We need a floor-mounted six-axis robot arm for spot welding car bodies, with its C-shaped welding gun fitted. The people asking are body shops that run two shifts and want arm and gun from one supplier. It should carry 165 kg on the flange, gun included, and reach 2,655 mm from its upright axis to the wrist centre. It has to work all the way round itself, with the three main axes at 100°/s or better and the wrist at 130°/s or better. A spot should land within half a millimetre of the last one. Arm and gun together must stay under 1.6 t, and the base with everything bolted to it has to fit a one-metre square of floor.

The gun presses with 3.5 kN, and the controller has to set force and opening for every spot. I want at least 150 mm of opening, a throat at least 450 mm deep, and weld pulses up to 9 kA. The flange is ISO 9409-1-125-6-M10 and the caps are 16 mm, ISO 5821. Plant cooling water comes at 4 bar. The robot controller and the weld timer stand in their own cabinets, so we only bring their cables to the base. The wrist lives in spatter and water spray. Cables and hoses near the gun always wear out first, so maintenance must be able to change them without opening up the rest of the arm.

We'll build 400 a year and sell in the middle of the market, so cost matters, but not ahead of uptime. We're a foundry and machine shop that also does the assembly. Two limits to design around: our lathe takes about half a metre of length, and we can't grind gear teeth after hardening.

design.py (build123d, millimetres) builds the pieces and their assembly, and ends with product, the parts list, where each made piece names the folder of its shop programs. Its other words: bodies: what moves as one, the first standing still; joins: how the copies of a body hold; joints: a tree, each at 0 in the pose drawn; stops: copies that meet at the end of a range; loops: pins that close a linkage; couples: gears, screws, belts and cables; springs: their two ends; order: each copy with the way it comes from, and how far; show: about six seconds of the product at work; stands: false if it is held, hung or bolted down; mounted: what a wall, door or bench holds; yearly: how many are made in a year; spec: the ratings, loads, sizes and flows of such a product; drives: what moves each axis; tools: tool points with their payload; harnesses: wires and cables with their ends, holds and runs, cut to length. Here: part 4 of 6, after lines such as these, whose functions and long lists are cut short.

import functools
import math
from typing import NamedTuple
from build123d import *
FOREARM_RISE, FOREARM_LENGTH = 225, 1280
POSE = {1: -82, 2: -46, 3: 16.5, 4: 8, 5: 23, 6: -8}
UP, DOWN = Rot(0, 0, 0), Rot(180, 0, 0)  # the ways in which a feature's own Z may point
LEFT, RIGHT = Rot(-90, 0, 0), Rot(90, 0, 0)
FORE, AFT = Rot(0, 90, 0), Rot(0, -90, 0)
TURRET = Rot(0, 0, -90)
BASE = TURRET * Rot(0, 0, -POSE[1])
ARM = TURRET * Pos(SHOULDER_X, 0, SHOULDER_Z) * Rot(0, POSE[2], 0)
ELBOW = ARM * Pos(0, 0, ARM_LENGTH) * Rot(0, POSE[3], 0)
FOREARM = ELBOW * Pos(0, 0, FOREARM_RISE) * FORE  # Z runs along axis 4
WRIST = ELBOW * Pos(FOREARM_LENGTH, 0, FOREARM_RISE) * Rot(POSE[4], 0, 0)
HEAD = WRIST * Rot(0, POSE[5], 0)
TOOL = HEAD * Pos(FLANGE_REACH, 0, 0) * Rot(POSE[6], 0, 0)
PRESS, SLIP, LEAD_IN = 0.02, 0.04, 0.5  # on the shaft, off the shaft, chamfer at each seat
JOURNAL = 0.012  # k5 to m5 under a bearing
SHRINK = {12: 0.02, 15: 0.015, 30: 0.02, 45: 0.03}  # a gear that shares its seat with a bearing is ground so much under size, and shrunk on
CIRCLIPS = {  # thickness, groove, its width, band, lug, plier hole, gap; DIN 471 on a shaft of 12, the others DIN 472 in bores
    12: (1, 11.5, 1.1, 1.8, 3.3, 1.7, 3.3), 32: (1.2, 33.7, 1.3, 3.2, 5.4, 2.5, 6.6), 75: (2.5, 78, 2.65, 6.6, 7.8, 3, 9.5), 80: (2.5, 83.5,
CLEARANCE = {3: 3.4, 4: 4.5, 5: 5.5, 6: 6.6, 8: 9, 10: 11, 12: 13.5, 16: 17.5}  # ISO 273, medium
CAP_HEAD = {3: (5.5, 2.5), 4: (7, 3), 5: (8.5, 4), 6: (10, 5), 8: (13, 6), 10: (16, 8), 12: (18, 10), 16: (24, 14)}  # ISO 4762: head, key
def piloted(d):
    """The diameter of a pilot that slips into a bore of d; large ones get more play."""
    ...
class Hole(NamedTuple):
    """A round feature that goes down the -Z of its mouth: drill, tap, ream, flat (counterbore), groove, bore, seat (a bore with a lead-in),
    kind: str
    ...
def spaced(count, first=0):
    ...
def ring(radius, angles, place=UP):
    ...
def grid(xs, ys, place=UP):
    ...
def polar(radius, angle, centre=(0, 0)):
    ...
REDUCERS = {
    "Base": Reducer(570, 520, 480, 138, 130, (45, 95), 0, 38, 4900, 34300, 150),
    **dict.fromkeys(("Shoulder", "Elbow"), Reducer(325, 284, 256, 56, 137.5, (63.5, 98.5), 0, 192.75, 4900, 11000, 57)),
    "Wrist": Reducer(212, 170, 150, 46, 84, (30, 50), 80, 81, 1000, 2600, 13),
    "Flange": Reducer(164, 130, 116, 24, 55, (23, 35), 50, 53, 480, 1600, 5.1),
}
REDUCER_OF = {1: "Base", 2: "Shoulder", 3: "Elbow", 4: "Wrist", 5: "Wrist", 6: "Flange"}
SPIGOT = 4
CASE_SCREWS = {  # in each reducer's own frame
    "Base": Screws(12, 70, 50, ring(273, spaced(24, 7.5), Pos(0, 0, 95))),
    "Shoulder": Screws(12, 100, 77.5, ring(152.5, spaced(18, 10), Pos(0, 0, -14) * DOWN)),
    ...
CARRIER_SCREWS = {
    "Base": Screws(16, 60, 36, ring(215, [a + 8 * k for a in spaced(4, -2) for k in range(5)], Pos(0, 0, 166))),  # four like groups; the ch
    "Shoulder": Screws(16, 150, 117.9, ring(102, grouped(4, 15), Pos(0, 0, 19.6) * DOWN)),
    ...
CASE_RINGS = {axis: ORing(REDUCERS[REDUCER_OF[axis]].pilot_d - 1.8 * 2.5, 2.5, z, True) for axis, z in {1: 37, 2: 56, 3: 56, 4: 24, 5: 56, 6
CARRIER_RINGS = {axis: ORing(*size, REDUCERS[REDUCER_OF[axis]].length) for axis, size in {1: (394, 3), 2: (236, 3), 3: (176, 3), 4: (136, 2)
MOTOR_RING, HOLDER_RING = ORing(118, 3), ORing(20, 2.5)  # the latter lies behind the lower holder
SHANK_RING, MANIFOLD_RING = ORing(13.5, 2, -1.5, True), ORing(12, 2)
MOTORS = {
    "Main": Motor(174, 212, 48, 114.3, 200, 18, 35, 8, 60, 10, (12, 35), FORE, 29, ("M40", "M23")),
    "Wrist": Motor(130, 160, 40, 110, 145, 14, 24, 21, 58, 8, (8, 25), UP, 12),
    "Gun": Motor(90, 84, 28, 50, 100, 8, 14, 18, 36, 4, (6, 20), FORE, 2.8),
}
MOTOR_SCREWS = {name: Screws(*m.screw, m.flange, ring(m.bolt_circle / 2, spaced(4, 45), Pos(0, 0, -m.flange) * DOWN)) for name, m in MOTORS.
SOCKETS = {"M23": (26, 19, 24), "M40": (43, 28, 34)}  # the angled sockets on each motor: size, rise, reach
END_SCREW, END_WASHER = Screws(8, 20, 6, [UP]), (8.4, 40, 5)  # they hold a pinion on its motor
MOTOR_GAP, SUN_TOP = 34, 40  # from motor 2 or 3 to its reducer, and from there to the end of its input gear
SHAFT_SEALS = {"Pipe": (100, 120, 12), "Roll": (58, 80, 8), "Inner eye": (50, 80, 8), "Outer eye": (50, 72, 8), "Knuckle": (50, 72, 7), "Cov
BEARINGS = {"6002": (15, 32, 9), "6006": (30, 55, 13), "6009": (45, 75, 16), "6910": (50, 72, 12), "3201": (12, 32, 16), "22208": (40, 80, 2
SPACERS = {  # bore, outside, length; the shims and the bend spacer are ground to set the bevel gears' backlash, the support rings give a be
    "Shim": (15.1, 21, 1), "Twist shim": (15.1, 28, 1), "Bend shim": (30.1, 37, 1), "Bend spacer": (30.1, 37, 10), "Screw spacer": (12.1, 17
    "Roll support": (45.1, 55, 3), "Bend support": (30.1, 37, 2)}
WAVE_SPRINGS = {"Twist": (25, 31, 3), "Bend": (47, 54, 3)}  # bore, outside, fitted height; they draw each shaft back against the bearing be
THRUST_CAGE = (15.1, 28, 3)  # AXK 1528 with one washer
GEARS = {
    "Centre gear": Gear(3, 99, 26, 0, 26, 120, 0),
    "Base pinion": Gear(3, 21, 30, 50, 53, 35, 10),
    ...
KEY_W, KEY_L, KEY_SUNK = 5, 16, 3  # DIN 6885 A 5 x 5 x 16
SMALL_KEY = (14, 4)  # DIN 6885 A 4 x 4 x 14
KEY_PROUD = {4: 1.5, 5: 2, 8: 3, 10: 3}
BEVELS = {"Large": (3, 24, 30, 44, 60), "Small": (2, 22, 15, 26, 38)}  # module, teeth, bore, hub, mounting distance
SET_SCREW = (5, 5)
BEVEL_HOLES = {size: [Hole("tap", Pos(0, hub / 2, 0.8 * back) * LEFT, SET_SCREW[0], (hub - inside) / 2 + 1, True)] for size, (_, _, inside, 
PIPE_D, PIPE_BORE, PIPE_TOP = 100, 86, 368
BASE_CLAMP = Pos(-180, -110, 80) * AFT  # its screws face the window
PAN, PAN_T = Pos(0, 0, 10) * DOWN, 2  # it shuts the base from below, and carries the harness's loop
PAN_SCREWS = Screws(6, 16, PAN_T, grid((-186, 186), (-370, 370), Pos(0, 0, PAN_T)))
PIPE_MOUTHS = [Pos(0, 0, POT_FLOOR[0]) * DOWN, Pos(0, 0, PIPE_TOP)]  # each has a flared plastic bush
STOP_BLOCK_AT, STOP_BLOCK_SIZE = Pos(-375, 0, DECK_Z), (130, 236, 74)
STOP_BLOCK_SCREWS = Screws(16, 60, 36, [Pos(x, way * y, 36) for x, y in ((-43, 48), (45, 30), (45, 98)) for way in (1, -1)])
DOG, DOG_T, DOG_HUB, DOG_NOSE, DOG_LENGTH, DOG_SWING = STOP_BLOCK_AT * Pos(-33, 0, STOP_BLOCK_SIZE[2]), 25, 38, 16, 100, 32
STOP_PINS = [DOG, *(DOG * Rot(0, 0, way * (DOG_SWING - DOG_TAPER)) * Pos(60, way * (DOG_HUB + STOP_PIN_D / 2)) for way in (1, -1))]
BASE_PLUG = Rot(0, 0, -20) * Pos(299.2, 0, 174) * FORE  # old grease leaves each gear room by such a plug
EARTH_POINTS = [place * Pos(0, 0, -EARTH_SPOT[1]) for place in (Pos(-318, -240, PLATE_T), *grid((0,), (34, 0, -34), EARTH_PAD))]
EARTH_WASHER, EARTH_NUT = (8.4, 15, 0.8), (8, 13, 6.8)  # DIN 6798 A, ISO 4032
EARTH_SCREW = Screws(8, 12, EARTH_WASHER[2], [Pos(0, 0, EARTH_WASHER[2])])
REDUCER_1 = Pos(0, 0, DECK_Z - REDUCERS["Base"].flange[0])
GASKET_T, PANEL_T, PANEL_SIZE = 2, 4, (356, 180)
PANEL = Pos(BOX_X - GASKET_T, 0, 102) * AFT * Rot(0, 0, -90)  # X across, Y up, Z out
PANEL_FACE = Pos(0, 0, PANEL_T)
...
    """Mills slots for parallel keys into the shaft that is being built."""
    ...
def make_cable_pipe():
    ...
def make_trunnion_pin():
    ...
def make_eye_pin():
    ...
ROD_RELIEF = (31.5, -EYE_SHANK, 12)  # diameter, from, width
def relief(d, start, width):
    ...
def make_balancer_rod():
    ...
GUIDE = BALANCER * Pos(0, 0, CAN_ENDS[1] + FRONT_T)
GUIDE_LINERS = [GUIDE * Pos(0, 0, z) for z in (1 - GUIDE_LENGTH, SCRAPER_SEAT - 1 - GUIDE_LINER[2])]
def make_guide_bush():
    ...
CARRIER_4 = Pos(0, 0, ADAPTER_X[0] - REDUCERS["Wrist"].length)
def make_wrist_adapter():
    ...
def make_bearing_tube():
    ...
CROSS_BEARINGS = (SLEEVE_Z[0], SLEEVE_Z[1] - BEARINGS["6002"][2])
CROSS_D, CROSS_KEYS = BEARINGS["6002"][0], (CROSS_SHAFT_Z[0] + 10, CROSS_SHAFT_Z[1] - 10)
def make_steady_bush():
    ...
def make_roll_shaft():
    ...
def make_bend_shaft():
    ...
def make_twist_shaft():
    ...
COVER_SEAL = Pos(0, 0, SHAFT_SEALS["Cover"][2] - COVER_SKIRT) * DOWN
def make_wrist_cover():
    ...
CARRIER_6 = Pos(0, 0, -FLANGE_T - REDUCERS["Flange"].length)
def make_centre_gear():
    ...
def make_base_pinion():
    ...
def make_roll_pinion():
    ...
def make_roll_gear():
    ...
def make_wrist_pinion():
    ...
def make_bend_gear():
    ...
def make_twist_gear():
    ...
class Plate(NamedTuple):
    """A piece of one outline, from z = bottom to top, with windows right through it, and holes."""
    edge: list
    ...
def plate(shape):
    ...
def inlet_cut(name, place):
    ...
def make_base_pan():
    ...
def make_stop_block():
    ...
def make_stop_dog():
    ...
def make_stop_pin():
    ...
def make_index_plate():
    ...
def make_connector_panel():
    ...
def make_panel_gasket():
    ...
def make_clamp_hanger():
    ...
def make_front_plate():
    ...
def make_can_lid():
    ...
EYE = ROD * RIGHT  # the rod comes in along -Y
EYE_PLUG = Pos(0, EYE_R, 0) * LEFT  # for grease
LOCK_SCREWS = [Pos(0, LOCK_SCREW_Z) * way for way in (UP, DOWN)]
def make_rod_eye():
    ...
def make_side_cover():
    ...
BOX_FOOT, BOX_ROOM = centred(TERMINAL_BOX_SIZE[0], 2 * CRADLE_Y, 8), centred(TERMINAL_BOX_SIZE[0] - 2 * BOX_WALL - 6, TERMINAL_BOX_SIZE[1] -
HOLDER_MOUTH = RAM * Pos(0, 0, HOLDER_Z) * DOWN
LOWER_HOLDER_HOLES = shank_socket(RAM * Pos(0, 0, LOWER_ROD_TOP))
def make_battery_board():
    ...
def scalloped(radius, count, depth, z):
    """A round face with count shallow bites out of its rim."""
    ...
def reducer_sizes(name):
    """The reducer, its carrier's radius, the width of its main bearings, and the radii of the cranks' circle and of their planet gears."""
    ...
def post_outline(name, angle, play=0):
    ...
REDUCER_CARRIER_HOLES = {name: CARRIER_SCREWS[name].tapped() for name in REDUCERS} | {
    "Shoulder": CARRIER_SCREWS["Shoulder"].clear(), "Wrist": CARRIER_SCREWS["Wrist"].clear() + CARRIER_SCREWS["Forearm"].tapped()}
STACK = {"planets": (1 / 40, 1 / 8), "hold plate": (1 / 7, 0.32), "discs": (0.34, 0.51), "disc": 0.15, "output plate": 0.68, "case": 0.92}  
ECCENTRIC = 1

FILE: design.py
def make_reducer_carrier(name):
    r, rim, race, cranks, planet = reducer_sizes(name)
    start, end = (share * r.length for share in STACK["hold plate"])
    output = STACK["output plate"] * r.length
    spigot = [(r.spigot_d - SLIP, r.length + SPIGOT)] if r.spigot_d else []
    with BuildPart() as carrier:
        revolve(Turned(steps(start, (2 * rim, end - race), (2 * (rim - race), end), lead=0), bore(start, (r.bore_d, end))).section)
        for angle in spaced(3):
            foot = 0 if name == "Wrist" else start  # the wrist's posts carry its cover
            extrude(outline(post_outline(name, angle), level(foot)), output - foot)
        revolve(Turned(steps(output, (2 * (rim - race), output + race), (piloted(r.carrier_d), r.length), *spigot), bore(output, (r.bore_d, r.length + SPIGOT * len(spigot)))).section)
        add([boss(place, 0.6 * planet, output + 4) for place in ring(cranks, spaced(3, 60), Pos(0, 0, output + 4))], mode=Mode.SUBTRACT)
        add([spun(seal.groove) for axis, seal in CARRIER_RINGS.items() if REDUCER_OF[axis] == name], mode=Mode.SUBTRACT)
        drill(REDUCER_CARRIER_HOLES[name])
    return carrier.part


def make_reducer_disc(name):
    r, rim, _, cranks, planet = reducer_sizes(name)
    thick = STACK["disc"] * r.length
    with BuildPart() as disc:
        extrude(scalloped(rim - rim / 60, 39, rim / 70, 0), thick, dir=(0, 0, 1))
        add([slab(post_outline(name, angle, 2.5), Plane.XY, thick) for angle in spaced(3)] + [boss(Pos(0, 0, thick), r.bore_d + 3, thick)]
            + [boss(place, planet, thick) for place in ring(cranks, spaced(3, 60), Pos(0, 0, thick))], mode=Mode.SUBTRACT)
    return disc.part


def make_reducer_crank(name):
    r, _, _, _, planet = reducer_sizes(name)
    with BuildPart() as crank:
        revolve(Turned(steps(STACK["planets"][0] * r.length, (2 * planet, STACK["planets"][1] * r.length), (0.6 * planet, STACK["output plate"] * r.length + 4))).section)
        for place in disc_places(name):
            with Locations(place):
                Cylinder(planet / 2, STACK["disc"] * r.length, align=(Align.CENTER, Align.CENTER, Align.MIN))
    return crank.part


def make_reducer_bearing(name):
    _, rim, race, _, _ = reducer_sizes(name)
    return plain_ring(2 * (rim - race) + 0.1, 2 * rim + 4, race - 0.1, race / 5)


def make_reducer_seal(name):
    r, rim, _, _, _ = reducer_sizes(name)
    with BuildPart() as seal:
        top = STACK["case"] * r.length
        revolve(outline([(rim + 2, top), (rim + 2, top - 5), (rim + 1, top - 5), (piloted(r.carrier_d) / 2 - 0.35, top - 3), (rim + 1, top)], Plane.XZ))  # its lip presses on the carrier
    return seal.part


def disc_places(name):
    return [Pos(way * ECCENTRIC, 0, share * REDUCERS[name].length) for way, share in zip((1, -1), STACK["discs"])]


def crank_places(name):
    return [Pos(*polar(reducer_sizes(name)[3], a)) for a in spaced(3, 60)]


def bearing_places(name):
    r, _, race, _, _ = reducer_sizes(name)
    return [Pos(0, 0, z + 0.05) for z in (STACK["hold plate"][1] * r.length - race, STACK["output plate"] * r.length)]


SUN_FOOT, SUN_FLOOR = MOTORS["Main"].shoulder - MOTOR_GAP, MOTORS["Main"].tip + 1 - MOTOR_GAP
SUN_ON_MOTOR = Turned(steps(SUN_FOOT, (54, SUN_TOP)), bore(SUN_FOOT, (MOTORS["Main"].shaft_d, SUN_FLOOR), (CLEARANCE[8], SUN_TOP)))
INPUT_GEARS = {  # the sun gear that each reducer is sold with, by axis
    1: Turned(steps(2, (136, 20), (120, 36), (136, 112), (120, 128), (136, 134), (176, 148), (GEARS["Centre gear"].bore - SLIP, 158)), bore(2, (PIPE_D + 6, 158))),
    2: SUN_ON_MOTOR,
    3: SUN_ON_MOTOR,
    4: Turned(steps(-29, (58, -1), (44, 20)), bore(-29, (45 - SHRINK[45], -4), (34, 20))),
    5: Turned(steps(2, (44, 14), (30, 23), (44, 70), (30, 100), lead=0)),
    6: Turned(steps(-24, (15, -3), (22, 9), (12, 15), (22, 40), (12, 46))),
}
INPUT_BEARINGS = {1: (120, 16, (20, 112)), 5: (30, 9, (14, 70)), 6: (12, 6, (9, 40))}  # those that carry a sun gear in its carrier: bore, width, places
SUN_KEYS = {5: (30, 90), 6: (15, -14)}  # under a bevel gear: shaft, middle of the key
INPUT_1_HOLES = CENTRE_GEAR_SCREWS.on(CENTRE_GEAR).within(REDUCER_1).tapped(through=14)


def make_input_gear(axis):
    with BuildPart() as sun:
        revolve(INPUT_GEARS[axis].section)
        if axis == 1:
            drill(INPUT_1_HOLES)
        elif axis in (2, 3):
            extrude(outline(key_way(MOTORS["Main"].shaft_d, MOTORS["Main"].key), level(SUN_FLOOR)), -60, mode=Mode.SUBTRACT)
        elif axis == 4:
            extrude(outline(key_way(45, KEY_W), level(-4)), -30, mode=Mode.SUBTRACT)
        else:
            key_slots(SUN_KEYS[axis][0], SUN_KEYS[axis][1:])
    return sun.part


def make_input_bearing(axis):
    inside, width, _ = INPUT_BEARINGS[axis]
    return plain_ring(inside + SLIP, REDUCERS[REDUCER_OF[axis]].bore_d, width - SLIP)


def make_bevel_gear(size):
    """One wheel of a lapped 1:1 set, its apex at the origin."""
    module, count, inside, hub, back = BEVELS[size]
    r, deep = module * count / 2, 1.4 * module
    toe = 0.72 * r
    with BuildPart() as bevel:
        revolve(outline([(inside / 2, toe), (toe - 0.2, toe), (r - 0.2, r), (r - deep, r + deep), (hub / 2, r + deep), (hub / 2, back), (inside / 2, back)], Plane.XZ))
        gap = Solid.make_loft([Wire.make_polygon([Vector(*p) * (k / r) for p in ((r - deep * 0.8, 0, r + deep * 0.8), (r + 1, 1.2 * module, r - 1), (r + 1, -1.2 * module, r - 1))]) for k in (0.6 * r, 1.1 * r)], True)
        add([Rot(0, 0, a) * gap for a in spaced(count)], mode=Mode.SUBTRACT)
        extrude(outline(key_way(inside, KEY_W)), back, mode=Mode.SUBTRACT)
        drill(BEVEL_HOLES[size])
    return bevel.part


# ================================================================ bought: servo motors
def octagon(flats, corners_at):
    cut = math.sqrt(2) * corners_at - flats / 2
    return [(*polar(math.hypot(flats / 2, cut), a + way * math.degrees(math.atan2(cut, flats / 2))), 4) for a in spaced(4) for way in (-1, 1)]


def motor_sockets(name):
    """The mouths of the power socket and of the encoder's."""
    m = MOTORS[name]
    aside = 18 if m.plug_way is UP else 0
    spots = (aside, SOCKETS[m.plugs[0]][0] / 2 + 3 - m.length), (-aside, -m.length - m.cap / 2)
    return [Pos(x, m.square / 2 + SOCKETS[plug][1], z) * m.plug_way * Pos(0, 0, SOCKETS[plug][2]) for plug, (x, z) in zip(m.plugs, spots)]

def socket_elbow(plug, mouth, foot):
    size, _, reach = SOCKETS[plug]
    knee = (mouth * Pos(0, 0, -reach)).position
    return [boss(mouth, size - 3, reach), pad(Pos(knee) * LEFT * Pos(0, 0, size / 2), size, size, knee.Y + size / 2 - foot, 4)]


def make_motor_frame(name):
    m = MOTORS[name]
    with BuildPart() as frame:
        extrude(outline(centred(m.square, m.square, m.square / 12)), -m.flange)
        waist = octagon(m.square - 4, m.bolt_circle / 2 - CAP_HEAD[m.screw[0]][0] / 2 - 3)
        shield = octagon(m.square, m.bolt_circle / 2 - CAP_HEAD[m.screw[0]][0] / 2 - 1)
        extrude(outline(waist), -m.length)
        extrude(outline(shield, level(-m.length)), 0.3 * m.length)
        add(boss(Pos(0, 0, 5), m.pilot_d - SLIP, 5))
        add(socket_elbow(m.plugs[0], motor_sockets(name)[0], 0.44 * m.square))
        revolve(Turned(steps(-m.length, (m.shaft_d + 6.1, 6 - m.length), (0.84 * m.square, -m.flange), (m.shaft_d + 6.1, 5), lead=0)).section, mode=Mode.SUBTRACT)
        if name != "Gun":
            add(spun(MOTOR_RING.groove), mode=Mode.SUBTRACT)
        drill(MOTOR_SCREWS[name].clear())
    return frame.part


def make_motor_stator(name):
    m = MOTORS[name]
    with BuildPart() as stator:
        revolve(outline(oblong(0.295 * m.square, 0.42 * m.square, -0.72 * m.length, -0.15 * m.length), Plane.XZ))
        revolve(outline(oblong(0.31 * m.square, 0.4 * m.square, -0.77 * m.length, -0.1 * m.length, 0.04 * m.square), Plane.XZ))  # windings
    return stator.part


ROTOR_HOLES = {name: [Hole("tap", Pos(0, 0, m.tip), 8, 20)] * (name != "Gun") for name, m in MOTORS.items()}


def make_motor_rotor(name):
    m = MOTORS[name]
    with BuildPart() as rotor:
        revolve(Turned(steps(-m.length - m.cap / 2, (m.shaft_d + 6, -0.72 * m.length), (0.58 * m.square, -0.15 * m.length), (m.shaft_d + 6, m.shoulder), (m.shaft_d + 1.5 * PRESS * (name == "Gun"), m.tip))).section)
        add(shaft_key(m.shaft_d, m.key, m.shoulder + 2, m.tip - 2))
        drill(ROTOR_HOLES[name])
    return rotor.part


def make_motor_brake(name):
    m = MOTORS[name]
    return turned(Turned(steps(6 - m.length, (0.76 * m.square, -0.84 * m.length), (0.66 * m.square, -0.78 * m.length)), bore(6 - m.length, (m.shaft_d + 7, -0.78 * m.length))))


def make_motor_encoder(name):
    m = MOTORS[name]
    with BuildPart() as encoder:
        revolve(outline([(0, -m.length), (0.42 * m.square, -m.length), (0.4 * m.square, -m.length - m.cap, 6), (0, -m.length - m.cap)], Plane.XZ))
        add(socket_elbow(m.plugs[1], motor_sockets(name)[1], 0.3 * m.square))
        add(boss(Pos(0, 0, -m.length), m.shaft_d + 7, m.cap / 2 + 1), mode=Mode.SUBTRACT)
    return encoder.part


# ================================================================ bought: the rest
def bearing_split(name):
    inside, outside, _ = BEARINGS[name]
    return inside + 0.35 * (outside - inside)


def bearing_track(name, play=0):
    r, first, last = bearing_split(name) / 2 + play, 0.3 * BEARINGS[name][2] - play, 0.7 * BEARINGS[name][2] + play
    return [(r, first), (r + 1, first), (r + 1, last), (r, last)]


def make_bearing_inner(name):
    inside, _, width = BEARINGS[name]
    land = steps(0, (bearing_split(name), width), lead=0.3)
    return turned(Turned([*land[:2], *bearing_track(name), *land[2:]], steps(0, (inside, width), inside=True, lead=0.3)))


def make_bearing_outer(name):
    inside, outside, width = BEARINGS[name]
    near, land = bearing_split(name) / 2 + 0.03, (outside - 0.3 * (outside - inside)) / 2
    return turned(Turned(steps(0, (outside, width), lead=0.3), [(land, 0), (land, 0.5), (near, 0.5), *bearing_track(name, 0.03), (near, width - 0.5), (land, width - 0.5), (land, width)]))


def hexagon(flats, z0, z1):
    return slab([polar(flats / math.sqrt(3), a) for a in spaced(6)], level(z0), z1 - z0)


def make_screw(d, length):
    head, key = CAP_HEAD[d]
    with BuildPart() as screw:
        revolve(Turned([(d / 2 - 0.4, -length), (d / 2, 0.4 - length), (d / 2, 0), (head / 2, 0), (head / 2, 0.9 * d), (head / 2 - 0.1 * d, d)]).section)
        add(hexagon(key, 0.45 * d, d), mode=Mode.SUBTRACT)
    return screw.part


def make_nut(d, flats, height):
    with BuildPart() as nut:
        add(hexagon(flats, 0, height))
        Cylinder(d / 2, 3 * height, mode=Mode.SUBTRACT)
    return nut.part


def make_earth_washer():
    inside, outside, thick = EARTH_WASHER
    with BuildPart() as washer:
        with BuildSketch():
            Circle(outside / 2)
            Circle(inside / 2, mode=Mode.SUBTRACT)
            with PolarLocations(outside / 2, 14):
                Rectangle(3.6, 0.6, mode=Mode.SUBTRACT)
        extrude(amount=thick)
    return washer.part


def make_key(length, width):
    return slab(centred(length, width, width / 2), Plane.XY, width)


def make_dowel(size):
    return turned(Turned(steps(0, size, lead=size[0] / 10)))


def make_o_ring(inside, cord):
    with BuildPart() as o_ring:
        Torus((inside + cord) / 2, cord / 2)
    return o_ring.part


def make_shaft_seal(name):
    """Its open side, toward the grease, lies on z = 0; its lip and its rubber jacket press."""
    shaft, seat, width = SHAFT_SEALS[name]
    lip, rim, web = shaft / 2 - 0.3, seat / 2 + 0.15, 0.7 * width
    with BuildPart() as seal:
        revolve(outline([(rim - 0.7, 0), (rim, 1), (rim, width - 1), (rim - 0.7, width), (lip + 2.6, width), (lip + 2.4, web), (lip, 0.3 * width), (lip + 3, 0.6), (lip + 4, 2),
                         (lip + 3.6, web), (rim - 2.8, web), (rim - 2.8, 0)], Plane.XZ))
    return seal.part


def make_needle_cage():
    return plain_ring(NEEDLE_CAGE[0] + SLIP, *NEEDLE_CAGE[1:])


def make_wave_spring(name):
    return plain_ring(*WAVE_SPRINGS[name], 0)


def make_bore_circlip(d):
    thick, groove, _, band, lug, hole, gap = CIRCLIPS[d]
    r, aside = groove / 2, gap / 2 + hole
    turn = math.asin(aside / (r - lug + hole))
    with BuildPart() as clip:
        with BuildSketch() as flat:
            Circle(r + band)
            with Locations((0, -0.2 * band)):
                Circle(r - 0.8 * band, mode=Mode.SUBTRACT)  # the ring thins toward its lugs
            with Locations(Rot(0, 0, math.degrees(turn)) * Pos(-gap / 4, -r)):
                Rectangle(2 * hole + gap / 2, 2 * lug)
            mirror(about=Plane.YZ)
            Circle(r, mode=Mode.INTERSECT)
            Rectangle(gap, 2 * r, align=(Align.CENTER, Align.MAX), mode=Mode.SUBTRACT)
            fillet(flat.vertices(), 0.2 * band)
            with Locations(*grid((-aside, aside), (-aside / math.tan(turn),))):
                Circle(hole / 2, mode=Mode.SUBTRACT)
        extrude(amount=thick)
    return clip.part


def make_shaft_circlip(d):
    thick, groove, _, band, lug, hole, gap = CIRCLIPS[d]
    r, aside = groove / 2, gap / 2 + hole
    with BuildPart() as clip:
        with BuildSketch() as flat:
            with Locations((0, 0.2 * band)):
                Circle(r + 0.8 * band)
            with Locations(*grid((-aside, aside), (-0.6 * r,))):
                Rectangle(2 * hole, r + lug, align=(Align.CENTER, Align.MAX))
            Circle(r + lug, mode=Mode.INTERSECT)
            Circle(r, mode=Mode.SUBTRACT)
            Rectangle(gap, r + 2 * lug, align=(Align.CENTER, Align.MAX), mode=Mode.SUBTRACT)
            fillet(flat.vertices(), 0.15 * band)
            with Locations(*grid((-aside, aside), (-math.sqrt((r + lug - hole) ** 2 - aside**2),))):
                Circle(hole / 2, mode=Mode.SUBTRACT)
        extrude(amount=thick)
    return clip.part


def make_set_screw(d, length):
    with BuildPart() as screw:
        revolve(Turned(steps(-length, (d, 0))).section)
        add(hexagon(d / 2, -0.45 * length, 0), mode=Mode.SUBTRACT)
    return screw.part


def make_flush_plug():
    with BuildPart() as plug:  # DIN 906 M10 x 1
        revolve(Turned(steps(-8, (10, 0))).section)
        add(hexagon(5, -4, 0), mode=Mode.SUBTRACT)
    return plug.part


def make_grease_nipple():
    with BuildPart() as nipple:  # DIN 71412 A M10 x 1
        revolve(Turned([(4.4, -5.5), (5, -4.9), (5, 0), (3, 0), (3, 3), (2.45, 4.4), (2.45, 5.8), (3.25, 6.8), (3.25, 7.9), (1.6, 10.5)]).section)
        add(hexagon(11, 0, 3))
    return nipple.part


def make_screw_plug():
    with BuildPart() as plug:  # DIN 908 M10 x 1
        revolve(Turned(steps(-7, (10, 0), (14, 3))).section)
        add(hexagon(5, -2, 3), mode=Mode.SUBTRACT)
    return plug.part


def make_breather():
    with BuildPart() as breather:
        revolve(Turned([*steps(-7, (10, 0), (12, 6), lead=0), (15, 6, 2), (15, 20, 5)]).section)
        add(hexagon(14, 0, 5))
    return breather.part


def make_drain_plug():
    with BuildPart() as plug:
        revolve(Turned(steps(-12, (16, 0), (30, 4))).section)
        add(hexagon(24, 4, 18))
    return plug.part


FITTING_LENGTH, MAIN_FITTING_LENGTH = 22, 30


def make_main_fitting():
    with BuildPart() as fitting:
        revolve(Turned(steps(-10, (MAIN_THREAD[0], 0), (23, MAIN_FITTING_LENGTH - 3), (21, MAIN_FITTING_LENGTH))).section)
        add(hexagon(24, 0, 9))
        Cylinder(MAIN_BORE / 2, 80, mode=Mode.SUBTRACT)
    return fitting.part


def make_hose_fitting():
    with BuildPart() as fitting:
        revolve(Turned(steps(-7, (10, 0), (16, FITTING_LENGTH - 3), (14, FITTING_LENGTH))).section)
        add(hexagon(17, 0, 7))
        Cylinder(3, 60, mode=Mode.SUBTRACT)
    return fitting.part


ELBOW_MOUTH = Pos(ELBOW_REACH, 0, HOSE_RISE) * FORE


def make_hose_elbow():
    with BuildPart() as elbow:
        revolve(Turned(steps(-7, (10, 0), (15.5, HOSE_RISE + 9))).section)
        add([hexagon(16, 0, 5), boss(ELBOW_MOUTH, 15, ELBOW_REACH)])
        add([boss(Pos(0, 0, HOSE_RISE + 4), 6.5, 30), boss(ELBOW_MOUTH, 6, ELBOW_REACH)], mode=Mode.SUBTRACT)
    return elbow.part


KNEE = Pos(0, 0, 13)
ANGLED_MOUTH = KNEE * Rot(0, 45, 0) * Pos(0, 0, 20)


def make_angled_fitting():
    with BuildPart() as fitting:
        revolve(Turned([*steps(-7, (10, 0), lead=0), (7.8, 0), (7.8, KNEE.position.Z + 6, 5)]).section)
        add([hexagon(16, 0, 5), boss(ANGLED_MOUTH, 15, 20)])
        add([boss(KNEE * Pos(0, 0, 2), 6.5, 30), boss(ANGLED_MOUTH, 6, 20)], mode=Mode.SUBTRACT)
    return fitting.part


def make_sight_glass():
    with BuildPart() as glass:
        revolve(Turned(steps(-7, (SIGHT_THREAD[0], 0), (28, 2))).section)
        add(hexagon(24, 2, 8))
        add([spun([(0, 5), (8, 5), (9, 8), (0, 8)]), boss(UP, 15, 7)], mode=Mode.SUBTRACT)
    return glass.part


def make_cross_pin():
    d, length = CROSS_PIN_SIZE
    with BuildPart() as pin:
        add(Pos(0, 0, -length / 2) * plain_ring(0.6 * d, d, length))
        Box(d, 0.8, length, align=(Align.MIN, Align.CENTER, Align.CENTER), mode=Mode.SUBTRACT)
    return pin.part


HOSE_WAYS = [Pos(x, 0, HOSE_RISE) * LEFT for x in (HOSE_PITCH / 2, -HOSE_PITCH / 2)]


def make_hose_clip():
    with BuildPart() as clip:
        extrude(outline(centred(38, 18, 3)), HOSE_CLIP_SCREW.grip)
        with Locations(*HOSE_WAYS):
            Cylinder(HOSE_D / 2, 18, mode=Mode.SUBTRACT)
        drill(HOSE_CLIP_SCREW.clear())
    return clip.part


def make_bulkhead_union():
    with BuildPart() as union:
        revolve(Turned(steps(UNION_ENDS[0], (UNION_THREAD[0], 0), (24, UNION_ENDS[1]))).section)
        add(hexagon(UNION_NUT[0], 0, 7))
        Cylinder(MAIN_BORE / 2, 60, mode=Mode.SUBTRACT)
    return union.part


def make_buffer():
    return turned(Turned([(4, -23), (4, 0), (BUFFER_D / 2, 0), (BUFFER_D / 2, BUFFER_H, 4)]))


def make_clamp_half(size):
    c = CLAMPS[size]
    with BuildPart() as half:
        extrude(outline(centred(c.width, CLAMP_DEPTH, 4)), c.height / 2)
        with Locations(Pos(0, 0, c.height / 2) * LEFT):
            Cylinder(c.bore / 2, CLAMP_DEPTH, mode=Mode.SUBTRACT)
        drill(CLAMP_SCREWS[size].clear())
    return half.part


def make_saddle(size):
    r, toe = SADDLES[size] / 2, SADDLE_SCREWS[size].seats[1].position.X + 7
    outside = r + SADDLE_WALL
    half = [(r, 2 * r, r), (r, 0, 1.5), (toe, 0, 1.5), (toe, SADDLE_WALL, 1.5), (outside, SADDLE_WALL, 2), (outside, r + outside, outside)]
    with BuildPart() as saddle:
        add(slab(half + [(-x, z, radius) for x, z, radius in half[::-1]], side(CLAMP_DEPTH / 2 - 2), CLAMP_DEPTH - 4, 1))
        drill(SADDLE_SCREWS[size].clear())
    return saddle.part


def make_pipe_bush():
    """A plastic bush for the pipe's mouth, on which the cables bend and slide."""
    inside, outside, rim = PIPE_BORE / 2 - 3, PIPE_BORE / 2, PIPE_D / 2
    with BuildPart() as bush:
        revolve(outline([(inside, -40, 0.5), (outside, -40, 1), (outside, 0), (rim, 0), (rim, 10, 1), (inside, 10, 8)], Plane.XZ))
    return bush.part


def make_inlet(name):
    cut, pitch = INLET_SIZES[name]
    with BuildPart() as inlet:  # bulkhead housing with its insert
        extrude(outline(centred(INLET_W + 8, pitch + 10, 4)), INLET_SCREWS[name].grip)
        extrude(outline(centred(INLET_W + 8, pitch - 10, 5)), INLET_HEIGHT)
        extrude(outline(centred(INLET_W + 1, pitch - 17, 3), level(INLET_HEIGHT)), -14, mode=Mode.SUBTRACT)
        extrude(outline(centred(INLET_W - 1, cut - 3, 3), level(-INLET_BACK)), INLET_BACK + INLET_HEIGHT)
        drill(INLET_SCREWS[name].clear())
    return inlet.part


def make_gland():
    flats_across, threaded, height, way = GLAND_SIZE
    with BuildPart() as gland:
        revolve(Turned([*steps(-threaded, (GLAND_THREAD[0], 0), lead=0), (flats_across / 2 - 1, 0), (flats_across / 2 - 1, height, 5)]).section)
        add([hexagon(flats_across, 0, 5), hexagon(flats_across, 10, height - 6)])
        Cylinder(way / 2, 2 * height, mode=Mode.SUBTRACT)
    return gland.part


def make_coupler():
    with BuildPart() as coupler:
        revolve(Turned(steps(COUPLER_ENDS[0], (SOCKETS["M23"][0] - 3, -JUNCTION_T), (COUPLER_THREAD[0], 0), (SOCKETS["M23"][0] - 3, COUPLER_ENDS[1]))).section)
        add(hexagon(30, 0, 5))
    return coupler.part


CELL_SIZE, BATTERY_CASE = (33, 61), (80, 124, 65)
CELLS = grid((-18, 18), (-18, 18), Pos(0, 0, 4))


def make_battery_box():
    with BuildPart() as box:
        extrude(outline(centred(104, BATTERY_CASE[1], 5)), BATTERY_SCREWS.grip)
        extrude(outline(centred(*BATTERY_CASE[:2], 8)), BATTERY_CASE[2])
        add(boss(Pos(0, BATTERY_LEAD[1], 0), 12, 10))
        add([boss(place * DOWN, CELL_SIZE[0] + 0.4, CELL_SIZE[1]) for place in CELLS], mode=Mode.SUBTRACT)
        drill(BATTERY_SCREWS.within(BATTERY_BOX).clear())
    return box.part


def make_battery_lid():
    return slab(centred(*BATTERY_CASE[:2], 8), level(BATTERY_CASE[2]), 6, 1)


def make_cell():
    return turned(Turned(steps(0, (CELL_SIZE[0], CELL_SIZE[1] - 1.5), (9, CELL_SIZE[1]))))


def make_standoff():
    with BuildPart() as standoff:
        add([hexagon(5.5, 0, STANDOFF), boss(UP, 3, PANEL_T)])
        add(boss(Pos(0, 0, STANDOFF), 3, 7), mode=Mode.SUBTRACT)
    return standoff.part


TRANSFORMER_HOLES = [*[hole for place in CRADLES for hole in TRANSFORMER_SCREWS.on(place).tapped()], *[hole for place in MANIFOLDS for hole in MANIFOLD_SCREWS.on(place).tapped()],
                     *CLAMP_SCREWS["Small"].on(GUN_CLAMP).tapped(), *EARTH_SCREW.on(TRANSFORMER_EARTH).tapped(), *BRACKET_SCREWS.tapped()[:2],
                     Hole("drill", MANIFOLDS[0], 7, 2 * TRANSFORMER_Y, True)]
POLE_HOLES = [*STRAP_TERMINAL_SCREWS.tapped(), *SHUNT_SCREWS.on(SHUNT_FEET[0]).tapped(through=SHUNT_POLE[3] - SHUNT_POLE[2])]


def make_transformer():
    with BuildPart() as transformer:
        extrude(outline(oblong(-TRANSFORMER_Y, TRANSFORMER_Y, *TRANSFORMER_Z, 5), across(TRANSFORMER_X[0])), TRANSFORMER_X[1] - TRANSFORMER_X[0])
        with Locations((TRANSFORMER_X[0], TRANSFORMER_Y, -22), (TRANSFORMER_X[0], -TRANSFORMER_Y, -22)):
            Box(480, 6, 4, mode=Mode.SUBTRACT)  # the seam between the halves of its case
        add(boss(TRANSFORMER_EARTH, POST_D, 12))
        drill(TRANSFORMER_HOLES)
    return transformer.part


def make_transformer_pole(fixed):
    with BuildPart() as pole:
        extrude(outline(oblong(*TERMINAL_X, -STRAP_W / 2, STRAP_W / 2, 2) if fixed else oblong(*SHUNT_POLE, 2), level(TRANSFORMER_Z[0])), (TERMINAL_Z if fixed else SHUNT_POLE_END) - TRANSFORMER_Z[0])
        drill(POLE_HOLES[:2] if fixed else POLE_HOLES[2:])
    return pole.part


def make_primary_block():
    length, width, height = PRIMARY_BLOCK_SIZE
    with BuildPart() as block:
        extrude(outline(centred(length, width, 8)), height)
        extrude(outline(centred(length, 4)), 2 * height)  # a barrier between the posts
        drill([Hole("flat", place, POST_D, POST_LENGTH) for place in PRIMARY_POSTS])
    return block.part


def make_primary_post():
    return turned(Turned(steps(-POST_LENGTH, (POST_D, 0))), POST_SCREW.tapped())


def make_shunt_end():
    return plate(Plate(centred(*SHUNT_END_SIZE[:2], 2), 0, SHUNT_END_SIZE[2], SHUNT_SCREWS.clear()))


BOX_HOLES = [BRACKET_SCREWS.within(TERMINAL_BOX).tapped()[2], *INLET_SCREWS["Inlet"].on(WELD_INLET).tapped(through=BOX_WALL)]
BOX_CEILING = TERMINAL_BOX_SIZE[2] - 8


def make_terminal_box():
    (length, width, height), (step, hump) = TERMINAL_BOX_SIZE, BOX_HUMP
    with BuildPart() as box:
        extrude(outline([(-length / 2, 0), (length / 2, 0), (length / 2, height, 14), (step + 50, height, 30), (step, hump, 30), (-length / 2, hump, 30)], side(width / 2)), width)
        fillet([edge for edge in box.edges().filter_by(Plane.XZ) if edge.center().Z > 1], 5)
        extrude(outline(BOX_FOOT), BOX_WALL)
        add([pad(Pos(length / 2 + 4, 0, z) * FORE, 6, width - 16, 5, 2) for z in BOX_RIBS] + [boss(BOX_HOLES[0].mouth, 22, 18), boss(SENSOR_SOCKET, 10, 10)])
        extrude(outline(BOX_ROOM), BOX_CEILING, mode=Mode.SUBTRACT)
        extrude(outline(inlet_cut("Inlet", UP), Plane(WELD_INLET)), -BOX_WALL, mode=Mode.SUBTRACT)
        drill(TERMINAL_BOX_SCREWS.clear() + BOX_HOLES)
    return box.part


def make_sensor_housing():
    with BuildPart() as housing:
        extrude(outline(centred(*SENSOR_SIZE[:2], 4)), SENSOR_SIZE[2])
        fillet(housing.faces().sort_by(Axis.Z)[-1].edges(), 2)
        add(boss(SENSOR_LEAD, 10, 12))
    return housing.part


GUN_GEAR_TOP = GUN_GEAR.position.Z + GEARS["Gun gear"].length
SMALL_KEY_AT = Pos(BEARINGS["3201"][0] / 2 + KEY_PROUD[SMALL_KEY[1]] - SMALL_KEY[1], 0, GUN_GEAR.position.Z + GEARS["Gun gear"].length / 2) * FORE


def make_ball_screw():
    d, _, end = BALL_SCREW
    with BuildPart() as screw:
        journal = BEARINGS["3201"][0]
        revolve(Turned(steps(end, (d, RAM_Z[1] + BALL_NUT[3] + OVERTRAVEL), (19, THRUST_BEARING.position.Z), (journal + JOURNAL / 2, GUN_GEAR_TOP + 3.5))).section)
        relief(CIRCLIPS[journal][1], GUN_GEAR_TOP, CIRCLIPS[journal][2])
        add(SMALL_KEY_AT * make_key(*SMALL_KEY), mode=Mode.SUBTRACT)
    return screw.part


def make_ball_nut():
    body, length, flange, thick = BALL_NUT
    return turned(Turned(steps(RAM_Z[1] - length, (body - SLIP, RAM_Z[1]), (flange, RAM_Z[1] + thick)), bore(RAM_Z[1] - length, (BALL_SCREW[0] + 0.1, RAM_Z[1] + thick))), NUT_SCREWS.clear())


def make_bolt_sleeve():
    inside, outside, length = BOLT_SLEEVE
    return plain_ring(inside, outside - SLIP, length)


def make_insulating_bush(name):
    """Its collar lies under z = 0."""
    b = BUSHES[name]
    foot = -b.collar[1] - b.length
    return turned(Turned(steps(foot, (b.d, -b.collar[1]), (b.collar[0], 0), lead=0.3), steps(foot, (b.bore, 0), lead=0)))


def make_scraper(name):
    """It is pressed in above z = 0; its lip stands out, and presses on the rod."""
    rod, seat, width = SCRAPERS[name]
    with BuildPart() as scraper:
        revolve(outline([(seat / 2 + 0.1, 0), (seat / 2 + 0.1, width), (rod / 2 + 1, width), (rod / 2 + 1, 1), (rod / 2 - 0.2, -2.5), (rod / 2 + 0.8, -2.5), (rod / 2 + 2.5, 0)], Plane.XZ))
    return scraper.part


def make_electrode_cap():
    (d, length), (socket, deep) = CAP_SIZE, CAP_SOCKET
    return turned(Turned([(d / 2, -length), (d / 2, 0, 5)], [(socket / 2, -length), ((socket - CAP_TAPER * deep) / 2, deep - length), (0, deep - length), (0, 0)]))


def spring(name):
    outside, wire, _ = SPRINGS[name]
    return plain_ring(outside - 2 * wire, outside, SPRING_FITTED, 0)


def make_outer_spring():
    return spring("Outer")


def make_inner_spring():
    return spring("Inner")


# ================================================================ where the copies stand
CASES = {1: TURRET * REDUCER_1 * Rot(0, 0, -POSE[1]), 2: TURRET * REDUCER_2, 3: ELBOW * REDUCER_3, 4: FOREARM * REDUCER_4, 5: HEAD * REDUCER_5, 6: HEAD * REDUCER_6}
CARRIERS = {1: TURRET * REDUCER_1, 2: ARM * CARRIER_2, 3: ARM * CARRIER_3, 4: WRIST * FORE * CARRIER_4, 5: WRIST * REDUCER_5, 6: TOOL * FORE * CARRIER_6}
SCREWS_OF = REDUCER_OF | {4: "Forearm"}
FRAMES = {1: TURRET * MOTOR_1, 2: TURRET * MOTOR_2, 3: ELBOW * MOTOR_3, **{axis: FOREARM * place for axis, place in WRIST_MOTORS.items()}, 7: TOOL * GUN_MOTOR}
ROTORS = FRAMES | {1: TURRET * PINION_1 * Pos(0, 0, MOTOR_1_Z - PINION_1.position.Z) * DOWN, **{axis: FOREARM * place for axis, place in WRIST_ROTORS.items()},
                   7: TOOL * GUN_PINION * Pos(0, 0, MOTORS["Gun"].tip) * DOWN}
MOTOR_OF = {1: "Main", 2: "Main", 3: "Main", 4: "Wrist", 5: "Wrist", 6: "Wrist", 7: "Gun"}
PINION_ENDS = {axis: ROTORS[axis] * Pos(0, 0, MOTORS[MOTOR_OF[axis]].shoulder + GEARS[name].length) for axis, name in ((1, "Base pinion"), (4, "Roll pinion"), (5, "Wrist pinion"), (6, "Wrist pinion"))}
SUNS = CARRIERS | {2: ROTORS[2] * Pos(0, 0, MOTOR_GAP), 3: ROTORS[3] * Pos(0, 0, MOTOR_GAP), 4: CASES[4], 6: CASES[6]}
CROSS = [HEAD * place for place in CARTRIDGES]
BEARINGS_AT = {
    "6002": [FOREARM * Pos(0, 0, GEAR_PLANES["Bend"]), *[place * Pos(0, 0, z) for place in CROSS for z in CROSS_BEARINGS]],
    "6006": [FOREARM * Pos(0, 0, GEAR_PLANES["Roll"]), WRIST * FORE * Pos(0, 0, TUBE_X[1] - BEARINGS["6006"][2])],
    "6009": [FOREARM * Pos(0, 0, z) for z in ROLL_BEARINGS],
    "6910": [WRIST * RIGHT * Pos(0, 0, SLEEVE_Z[0])],
    "3201": [TOOL * THRUST_BEARING],
    "22208": [EYE * Pos(0, 0, -BEARINGS["22208"][2] / 2)],
}
KEYS = [FOREARM * key_on(shaft[2], z) for shaft in SHAFTS.values() for z in shaft[7]] + [place * key_on(CROSS_D, z) for place in CROSS for z in CROSS_KEYS]
KEYS += [SUNS[axis] * key_on(*key) for axis, key in SUN_KEYS.items()]
CLAMPS_AT = {  # along the harness from the base out, each with its body
    "Trunk": [("base", BASE * BASE_CLAMP), ("turret", TURRET * TURRET_CLAMP)],
    "Large": [*[("turret", TURRET * place * HANGER_CLAMP) for place in HANGERS[::-1]], *[("arm", ARM * place) for place in ARM_CLAMPS]],
    "Small": [("elbow", ELBOW * OUTRIGGER_CLAMP), ("head", HEAD * SIDE_COVER * SIDE_CLAMP), ("gun", TOOL * GUN_CLAMP)],
}
SADDLES_AT = {"Large": [ELBOW * ELBOW_SADDLES["Large"], ELBOW * OUTRIGGER_SADDLE], "Small": [ELBOW * ELBOW_SADDLES["Small"], FOREARM * FOREARM_SADDLE]}

NIPPLES = [(body, frame * place * Pos(0, 0, -1)) for body, frame, places in
           (("turret", TURRET, TURRET_NIPPLES), ("arm", ARM, [ARM_NIPPLE]), ("elbow", ELBOW, ELBOW_NIPPLES), ("wrist", WRIST, [WRIST_NIPPLE]), ("gun", TOOL, [RAM_NIPPLE])) for place in places]
LINKS = ["base", "turret", "arm", "elbow", "wrist", "head", "gun"]
CASE_ON = {1: "base", 2: "turret", 3: "elbow", 4: "elbow", 5: "head", 6: "head"}
CARRIER_ON = {1: "turret", 2: "arm", 3: "arm", 4: "wrist", 5: "wrist", 6: "gun"}
MOTOR_ON = {1: "turret", 2: "turret", 3: "elbow", 4: "elbow", 5: "elbow", 6: "elbow", 7: "gun"}
BEVELS_AT = {"Large": [FOREARM * Pos(0, 0, FOREARM_LENGTH) * DOWN, WRIST * LEFT], "Small": [FOREARM * Pos(0, 0, FOREARM_LENGTH) * DOWN, *CROSS, HEAD * Pos(CROSS_X, 0, 0) * FORE]}
SET_SCREWS = {body: BEVELS_AT[size][k] * Pos(0, BEVELS[size][2] / 2 + SET_SCREW[1], BEVEL_HOLES[size][0].mouth.position.Z) * LEFT  # the twist shaft's bevel is shrunk on
              for body, size, k in (("bend shaft", "Large", 0), ("input 5", "Large", 1), ("cross shaft 1", "Small", 1), ("cross shaft 2", "Small", 2), ("input 6", "Small", 3))}
FLUSH_PLUGS = [(body, frame * place) for body, frame, places in (
    ("base", BASE, [BASE_PLUG]), ("rod", EYE, [EYE_PLUG]), ("elbow", ELBOW, ELBOW_PLUGS), ("elbow", FOREARM, FOREARM_PLUGS),
    ("wrist", CARRIERS[5] * DOWN, [COVER_PLUG]), ("head", HEAD * SIDE_COVER, SIDE_PLUGS), ("head", HEAD, HEAD_PLUGS)) for place in places]
O_RINGS = {  # each joint that is sealed: the body, the ring, and its frame
    **{f"motor {axis}": (MOTOR_ON[axis], MOTOR_RING, FRAMES[axis]) for axis in CASES},
    **{f"case {axis}": (CASE_ON[axis], seal, CASES[axis]) for axis, seal in CASE_RINGS.items()},
    **{f"carrier {axis}": (CARRIER_ON[axis], seal, CARRIERS[axis]) for axis, seal in CARRIER_RINGS.items()},
    **{f"manifold {k}": ("gun", MANIFOLD_RING, TOOL * place * DOWN) for k, place in enumerate(MANIFOLDS, 1)},
    "lower holder": ("gun", HOLDER_RING, TOOL * LOWER_FLOOR), "upper shank": ("ram", SHANK_RING, TOOL * HOLDER_MOUTH), "lower shank": ("gun", SHANK_RING, TOOL * LOWER_HOLDER_HOLES[0].mouth),
}
SHIMS = [*(place * Pos(0, 0, z) * way for place in CROSS for z, way in zip(SLEEVE_Z, (DOWN, UP))), BEVELS_AT["Small"][3] * Pos(0, 0, BEVELS["Small"][4]),
         BEARINGS_AT["6002"][0] * Pos(0, 0, BEARINGS["6002"][2]), BEARINGS_AT["6002"][0] * DOWN]
SUPPORTS = {name: [BEARINGS_AT[size][0] * Pos(0, 0, BEARINGS[size][2]), BEARINGS_AT[size][1] * DOWN] for name, size in (("Roll", "6009"), ("Bend", "6006"))}
INLETS_AT = {name: [("base", BASE * PANEL * place) for size, place in PANEL_INLETS if size == name] for name in INLET_SIZES}
INLETS_AT["Inlet"] += [("elbow", ELBOW * JUNCTION * JUNCTION_INLET), ("gun", TOOL * TERMINAL_BOX * WELD_INLET)]
UNIONS_AT = [(BASE * PANEL * place, PANEL_T) for place in UNIONS] + [(ELBOW * JUNCTION * place, JUNCTION_T) for place in JUNCTION_UNIONS]
EARTHS_AT = [*(("base", BASE * place) for place in EARTH_POINTS), ("gun", TOOL * TRANSFORMER_EARTH)]
PANEL_BOND = [BASE * PANEL * PANEL_EARTH * face for face in (PANEL_FACE, DOWN)]
DOWELS = [*(BALANCER * place for place in CAN_DOWELS), TOOL * FORE * DOWEL, *(TOOL * DISC * place for place in DISC_DOWELS)]
SMALL_DOWELS = [*(TOOL * cradle * place for cradle in CRADLES for place in CRADLE_DOWELS), *(TOOL * place for pair in STACK_DOWELS for place in pair)]
WASHERS_AT = {name: [seat * Pos(0, 0, -BUSHES[name].washer[2]) for seat in screws.seats] for name, screws in (("Flange", BACK_SCREWS.on(TOOL * BACK_PLATE)), ("Holder", HOLDER_SCREWS.on(TOOL)))}
GUIDE_BUSHES_AT = {name: [TOOL * NOSES[name] * Pos(0, 0, z) for z in (SCRAPERS[name][2], DECK[1] - NOSE_Z - size[2])] for name, size in GUIDE_BUSHES.items()}

FASTENINGS = {  # each pattern of screws: its body, and the screws as they stand
    **{f"case {axis}": (CASE_ON[axis], CASE_SCREWS[SCREWS_OF[axis]].on(place)) for axis, place in CASES.items()},
    **{f"carrier {axis}": (CARRIER_ON[axis], CARRIER_SCREWS[SCREWS_OF[axis]].on(place)) for axis, place in CARRIERS.items()},
    **{f"motor {axis}": (MOTOR_ON[axis], MOTOR_SCREWS[MOTOR_OF[axis]].on(place)) for axis, place in FRAMES.items()},
    **{f"pinion {axis}": (f"rotor {axis}", END_SCREW._replace(length=50 if axis == 4 else 20).on(place * Pos(0, 0, END_WASHER[2]))) for axis, place in PINION_ENDS.items()},
    **{f"pinion {axis}": (f"rotor {axis}", END_SCREW._replace(length=30).on(SUNS[axis] * Pos(0, 0, SUN_TOP))) for axis in (2, 3)},
    **{f"{size} clamp {k}": (body, CLAMP_SCREWS[size].on(place)) for size, places in CLAMPS_AT.items() for k, (body, place) in enumerate(places, 1)},
    **{f"{size} saddle {k}": ("elbow", SADDLE_SCREWS[size].on(place)) for size, places in SADDLES_AT.items() for k, place in enumerate(places, 1)},
    **{f"hose clip {k}": ("gun", HOSE_CLIP_SCREW.on(TOOL * place)) for k, place in enumerate(HOSE_CLIPS, 1)},
    **{f"earth {k}": (body, EARTH_SCREW.on(place)) for k, (body, place) in enumerate(EARTHS_AT, 1)},
    "panel earth": ("base", PANEL_EARTH_SCREW.on(BASE * PANEL)),
    "pan": ("base", PAN_SCREWS.on(BASE * PAN)),
    "panel": ("base", PANEL_SCREWS.on(BASE * PANEL)),
    **{f"{name} {k}": (body, INLET_SCREWS[name].on(place)) for name, places in INLETS_AT.items() for k, (body, place) in enumerate(places, 1)},
    "stop block": ("base", STOP_BLOCK_SCREWS.on(BASE * STOP_BLOCK_AT)),
    "battery box": ("base", BATTERY_SCREWS.on(BASE * PANEL)),
    "board": ("base", BOARD_SCREWS.on(BASE * PANEL)),
    "centre gear": ("centre gear", CENTRE_GEAR_SCREWS.on(TURRET * CENTRE_GEAR)),
    **{f"trunnion {k}": ("turret", TRUNNION_SCREWS.on(TURRET * place)) for k, place in enumerate(TRUNNIONS, 1)},
    **{f"hanger {k}": ("turret", HANGER_SCREWS.on(TURRET * place)) for k, place in enumerate(HANGERS, 1)},
    "eye pin": ("arm", PIN_SCREWS.on(ARM * PIN_PAD)),
    "front plate": ("can", FRONT_SCREWS.on(BALANCER)),
    "guide bush": ("can", GUIDE_SCREWS.on(GUIDE)),
    "can lid": ("can", LID_SCREWS.on(BALANCER * LID)),
    "outrigger": ("elbow", OUTRIGGER_SCREWS.on(ELBOW * OUTRIGGER)),
    "junction": ("elbow", JUNCTION_SCREWS.on(ELBOW * JUNCTION)),
    "junction box": ("elbow", JUNCTION_BOX_SCREWS.on(ELBOW * JUNCTION * JUNCTION_BOX_AT)),
    "index plate": ("elbow", INDEX_SCREWS.on(FOREARM * INDEX_PLATE)),
    **{f"cartridge {k}": ("head", SLEEVE_SCREWS.on(place)) for k, place in enumerate(CROSS, 1)},
    "forearm": ("elbow", FOREARM_SCREWS.on(FOREARM)),
    "wrist": ("wrist", WRIST_SCREWS.on(WRIST)),
    "side cover": ("head", SIDE_SCREWS.on(HEAD * SIDE_COVER)),
    "gun adapter": ("gun", SPACER_SCREWS.on(TOOL * FORE)),
    "back plate": ("gun", BACK_SCREWS.on(TOOL * BACK_PLATE)),
    **{f"{name} {k}": ("gun", screws.on(TOOL * place)) for k, place in enumerate(CRADLES, 1)
       for name, screws in (("cradle rear", CRADLE_REAR_SCREWS), ("cradle front", CRADLE_FRONT_SCREWS), ("transformer", TRANSFORMER_SCREWS))},
    **{f"manifold {k}": ("gun", MANIFOLD_SCREWS.on(TOOL * place)) for k, place in enumerate(MANIFOLDS, 1)},
    "hose block": ("gun", HOSE_BLOCK_SCREWS.on(TOOL * HOSE_BLOCK_AT)),
    "corner block": ("gun", CORNER_BLOCK_SCREWS.on(TOOL * CORNER_BLOCK_AT)),
    "terminal box": ("gun", TERMINAL_BOX_SCREWS.on(TOOL * TERMINAL_BOX)),
    **{f"post {k}": ("gun", POST_SCREW.on(TOOL * PRIMARY_BLOCK * place)) for k, place in enumerate(PRIMARY_POSTS, 1)},
    **{name: ("gun", screws.on(TOOL)) for name, screws in (("screw housing", BARREL_SCREWS), ("motor plate", CASE_LID_SCREWS), ("C-arm", C_ARM_SCREWS), ("lower holder", LOWER_SCREWS),
                                                           ("strap on pole", STRAP_TERMINAL_SCREWS), ("strap on arm", STRAP_ARM_SCREWS), ("sight block", SIGHT_SCREWS), ("bracket", BRACKET_SCREWS))},
    **{f"shunt on {body}": (body, SHUNT_SCREWS.on(TOOL * place)) for body, place in zip(("gun", "ram"), SHUNT_FEET)},
    "ball nut": ("ram", NUT_SCREWS.on(TOOL * RAM)),
    "holder": ("ram", HOLDER_SCREWS.on(TOOL)),
}
PAINTED = [*(f"case {axis}" for axis in range(2, 7)), "carrier 1", "carrier 3", "carrier 5", "trunnion 1", "trunnion 2", "eye pin", "front plate", "guide bush", "can lid", "forearm", "wrist", "side cover"]  # sprayed with the arm


def copies(piece, places):
    return [place * piece for place in places]


def dowels(size, middles):
    return copies(make_dowel(size), [place * Pos(0, 0, -size[1] / 2) for place in middles])


def screw_piece(pattern):
    return "{} M{}x{}".format("Painted screw" if pattern in PAINTED else "Screw", *FASTENINGS[pattern][1][:2])


def screws_of(piece):
    patterns = [screws for pattern, (_, screws) in FASTENINGS.items() if screw_piece(pattern) == piece]
    return copies(make_screw(*patterns[0][:2]), [seat for screws in patterns for seat in screws.seats])


def ring_piece(joint):
    return "O ring {:g}x{:g}".format(*O_RINGS[joint][1][:2])


def o_rings_of(piece):
    seals = [entry[1:] for joint, entry in O_RINGS.items() if ring_piece(joint) == piece]
    return copies(make_o_ring(*seals[0][0][:2]), [frame * seal.place for seal, frame in seals])


def input_bearings(axis):
    return copies(make_input_bearing(axis), [CARRIERS[axis] * Pos(0, 0, z + SLIP / 2) for z in INPUT_BEARINGS[axis][2]])


def in_reducers(name, make, frames, places=lambda name: [UP]):
    return copies(make(name), [frames[axis] * place for axis, size in REDUCER_OF.items() if size == name for place in places(name)])


def in_motors(name, make, frames=FRAMES):
    return copies(make(name), [frames[axis] for axis, size in MOTOR_OF.items() if size == name])


def clamp_halves(size):
    return copies(make_clamp_half(size), [place * half for _, place in CLAMPS_AT[size] for half in (UP, Pos(0, 0, CLAMPS[size].height) * DOWN)])


if __name__ == "__main__":
    assembly = Compound(children=[
        BASE * make_base(),  # Base-1
        BASE * make_cable_pipe(),  # Cable pipe-1
        *copies(make_pipe_bush(), [BASE * place for place in PIPE_MOUTHS]),  # Pipe bush
        BASE * STOP_BLOCK_AT * make_stop_block(),  # Stop block-1
        BASE * PAN * make_base_pan(),  # Base pan-1
        BASE * DOG * make_stop_dog(),  # Stop dog-1
        *copies(make_stop_pin(), [BASE * place for place in STOP_PINS]),  # Stop pin
        *copies(make_earth_washer(), [place for _, place in EARTHS_AT] + PANEL_BOND),  # Earth washer
        PANEL_BOND[1] * Pos(0, 0, EARTH_WASHER[2]) * make_nut(*EARTH_NUT),  # Earth nut-1
        BASE * PANEL * make_panel_gasket(),  # Panel gasket-1
        BASE * PANEL * make_connector_panel(),  # Connector panel-1
        *copies(make_inlet("Inlet"), [place for _, place in INLETS_AT["Inlet"]]),  # Inlet
        INLETS_AT["Power inlet"][0][1] * make_inlet("Power inlet"),  # Power inlet-1
        *copies(make_bulkhead_union(), [place for place, _ in UNIONS_AT]),  # Bulkhead union
        *copies(make_nut(UNION_THREAD[0], *UNION_NUT), [place * Pos(0, 0, -wall) * DOWN for place, wall in UNIONS_AT]),  # Union nut
        BASE * PANEL * BATTERY_BOX * make_battery_box(),  # Battery box-1
        BASE * PANEL * BATTERY_BOX * make_battery_lid(),  # Battery lid-1
        *copies(make_cell(), [BASE * PANEL * BATTERY_BOX * place for place in CELLS]),  # Cell
        *copies(make_standoff(), [BASE * PANEL * place for place in STANDOFFS]),  # Standoff
        BASE * PANEL * BOARD * make_battery_board(),  # Battery board-1
        TURRET * make_turret(),  # Turret-1
        TURRET * CENTRE_GEAR * make_centre_gear(),  # Centre gear-1
        TURRET * PINION_1 * make_base_pinion(),  # Base pinion-1
        TURRET * Pos(0, 0, GEAR_COVER_TOP - 8) * make_shaft_seal("Pipe"),  # Pipe seal-1
        TURRET * CHEEK_VENT * Pos(0, 0, -1) * make_breather(),  # Breather-1
        TURRET * CHEEK_DRAIN * make_drain_plug(),  # Drain plug-1
        *copies(make_buffer(), [TURRET * place for place in BUFFERS] + [ELBOW * place for place in ELBOW_BUFFERS]),  # Buffer
        *copies(make_clamp_hanger(), [TURRET * place for place in HANGERS]),  # Clamp hanger
        *copies(make_trunnion_pin(), [TURRET * place for place in TRUNNIONS]),  # Trunnion pin
        BALANCER * make_balancer_can(),  # Balancer can-1
        BALANCER * make_front_plate(),  # Front plate-1
        BALANCER * LID * make_can_lid(),  # Can lid-1
        GUIDE * make_guide_bush(),  # Guide bush-1
        *copies(plain_ring(*GUIDE_LINER), GUIDE_LINERS),  # Guide liner
        GUIDE * Pos(0, 0, GUIDE_FLANGE[1]) * DOWN * make_scraper("Balancer"),  # Balancer scraper-1
        *copies(plain_ring(PIN_D, PIN_D + 4, 20), [BALANCER * way * Pos(0, 0, CAN_BOSS - 20) for way in (LEFT, RIGHT)]),  # Trunnion bush
        ROD * make_balancer_rod(),  # Balancer rod-1
        ROD * make_spring_cup(),  # Spring cup-1
        ROD * Pos(0, 0, CUP_FRONT - CUP_FLOOR) * DOWN * make_nut(ROD_THREAD, *ROD_NUT),  # Rod nut-1
        ROD * Pos(0, 0, CUP_SEAT) * make_outer_spring(),  # Outer spring-1
        ROD * Pos(0, 0, CUP_SEAT) * make_inner_spring(),  # Inner spring-1
        EYE * make_rod_eye(),  # Rod eye-1
        *copies(make_set_screw(*LOCK_SCREW), [EYE * place * Pos(0, 0, ROD_RELIEF[0] / 2 + LOCK_SCREW[1]) for place in LOCK_SCREWS]),  # Lock screw
        EYE * Pos(0, 0, BEARINGS["22208"][2] / 2) * make_bore_circlip(80),  # Circlip 80-1
        EYE * Pos(0, 0, BEARINGS["22208"][2] / 2) * plain_ring(*SPACERS["Eye spacer"]),  # Eye spacer-1
        EYE * Pos(0, 0, EYE_T / 2 - 9) * make_shaft_seal("Inner eye"),  # Inner eye seal-1
        EYE * DOWN * Pos(0, 0, EYE_T / 2 - 9) * make_shaft_seal("Outer eye"),  # Outer eye seal-1
        ARM * make_lower_arm(),  # Lower arm-1
        ARM * PIN_PAD * make_eye_pin(),  # Eye pin-1
        ELBOW * make_elbow_housing(),  # Elbow housing-1
        FOREARM * make_forearm(),  # Forearm-1
        PINION_ENDS[4] * DOWN * make_roll_pinion(),  # Roll pinion-1

        *copies(make_wrist_pinion(), [PINION_ENDS[5] * DOWN, ROTORS[6] * Pos(0, 0, MOTORS["Wrist"].shoulder)]),  # Wrist pinion
        FOREARM * Pos(0, 0, GEAR_PLANES["Roll"]) * make_roll_gear(),  # Roll gear-1
        FOREARM * Pos(0, 0, GEAR_PLANES["Bend"]) * make_bend_gear(),  # Bend gear-1
        FOREARM * Pos(0, 0, GEAR_PLANES["Twist"]) * make_twist_gear(),  # Twist gear-1
        FOREARM * make_roll_shaft(),  # Roll shaft-1
        FOREARM * make_bend_shaft(),  # Bend shaft-1
        FOREARM * make_twist_shaft(),  # Twist shaft-1
        FOREARM * Pos(0, 0, STEADY_AT) * make_steady_bush(),  # Steady bush-1
        *copies(make_needle_cage(), [FOREARM * Pos(0, 0, RACE_FLOOR + z) for z in (0, NEEDLE_CAGE[2] + CAGE_SPACER[2])]),  # Needle cage
        FOREARM * Pos(0, 0, RACE_FLOOR + NEEDLE_CAGE[2]) * plain_ring(*CAGE_SPACER),  # Cage spacer-1
        BEARINGS_AT["6009"][0] * DOWN * make_bore_circlip(75),  # Circlip 75-1
        BEARINGS_AT["3201"][0] * DOWN * make_bore_circlip(32),  # Circlip 32-1
        *copies(plain_ring(*SPACERS["Roll support"], 0), SUPPORTS["Roll"]),  # Roll support
        *copies(plain_ring(*SPACERS["Bend support"], 0), SUPPORTS["Bend"]),  # Bend support
        SUPPORTS["Bend"][0] * make_wave_spring("Bend"),  # Bend wave spring-1
        SHIMS[-2] * make_wave_spring("Twist"),  # Twist wave spring-1
        FOREARM * Pos(0, 0, SHAFTS["Bend"][4]) * plain_ring(*THRUST_CAGE),  # Thrust bearing-1
        BEVELS_AT["Small"][0] * Pos(0, 0, BEVELS["Small"][4]) * plain_ring(*SPACERS["Twist shim"], 0),  # Twist shim-1
        BEVELS_AT["Large"][1] * Pos(0, 0, BEVELS["Large"][4]) * plain_ring(*SPACERS["Bend shim"], 0),  # Bend shim-1
        BEVELS_AT["Large"][0] * Pos(0, 0, BEVELS["Large"][4]) * plain_ring(*SPACERS["Bend spacer"]),  # Bend spacer-1
        FOREARM * Pos(0, 0, BULKHEAD[1]) * DOWN * make_shaft_seal("Roll"),  # Roll seal-1
        FOREARM * INDEX_PLATE * make_index_plate(),  # Index plate-1
        WRIST * FORE * make_wrist_adapter(),  # Wrist adapter-1
        WRIST * FORE * make_bearing_tube(),  # Bearing tube-1
        WRIST * make_wrist_body(),  # Wrist body-1
        CARRIERS[5] * DOWN * make_wrist_cover(),  # Wrist cover-1
        CARRIERS[5] * DOWN * COVER_SEAL * make_shaft_seal("Cover"),  # Cover seal-1
        WRIST * Pos(0, KNUCKLE_Y[0] + SHAFT_SEALS["Knuckle"][2], 0) * RIGHT * make_shaft_seal("Knuckle"),  # Knuckle seal-1
        *copies(make_bevel_gear("Large"), BEVELS_AT["Large"]),  # Large bevel gear
        *copies(make_bevel_gear("Small"), BEVELS_AT["Small"]),  # Small bevel gear
        *copies(make_set_screw(*SET_SCREW), SET_SCREWS.values()),  # Set screw
        *copies(plain_ring(*SPACERS["Shim"], 0), SHIMS),  # Shim
        HEAD * make_wrist_head(),  # Wrist head-1
        HEAD * SIDE_COVER * make_side_cover(),  # Side cover-1
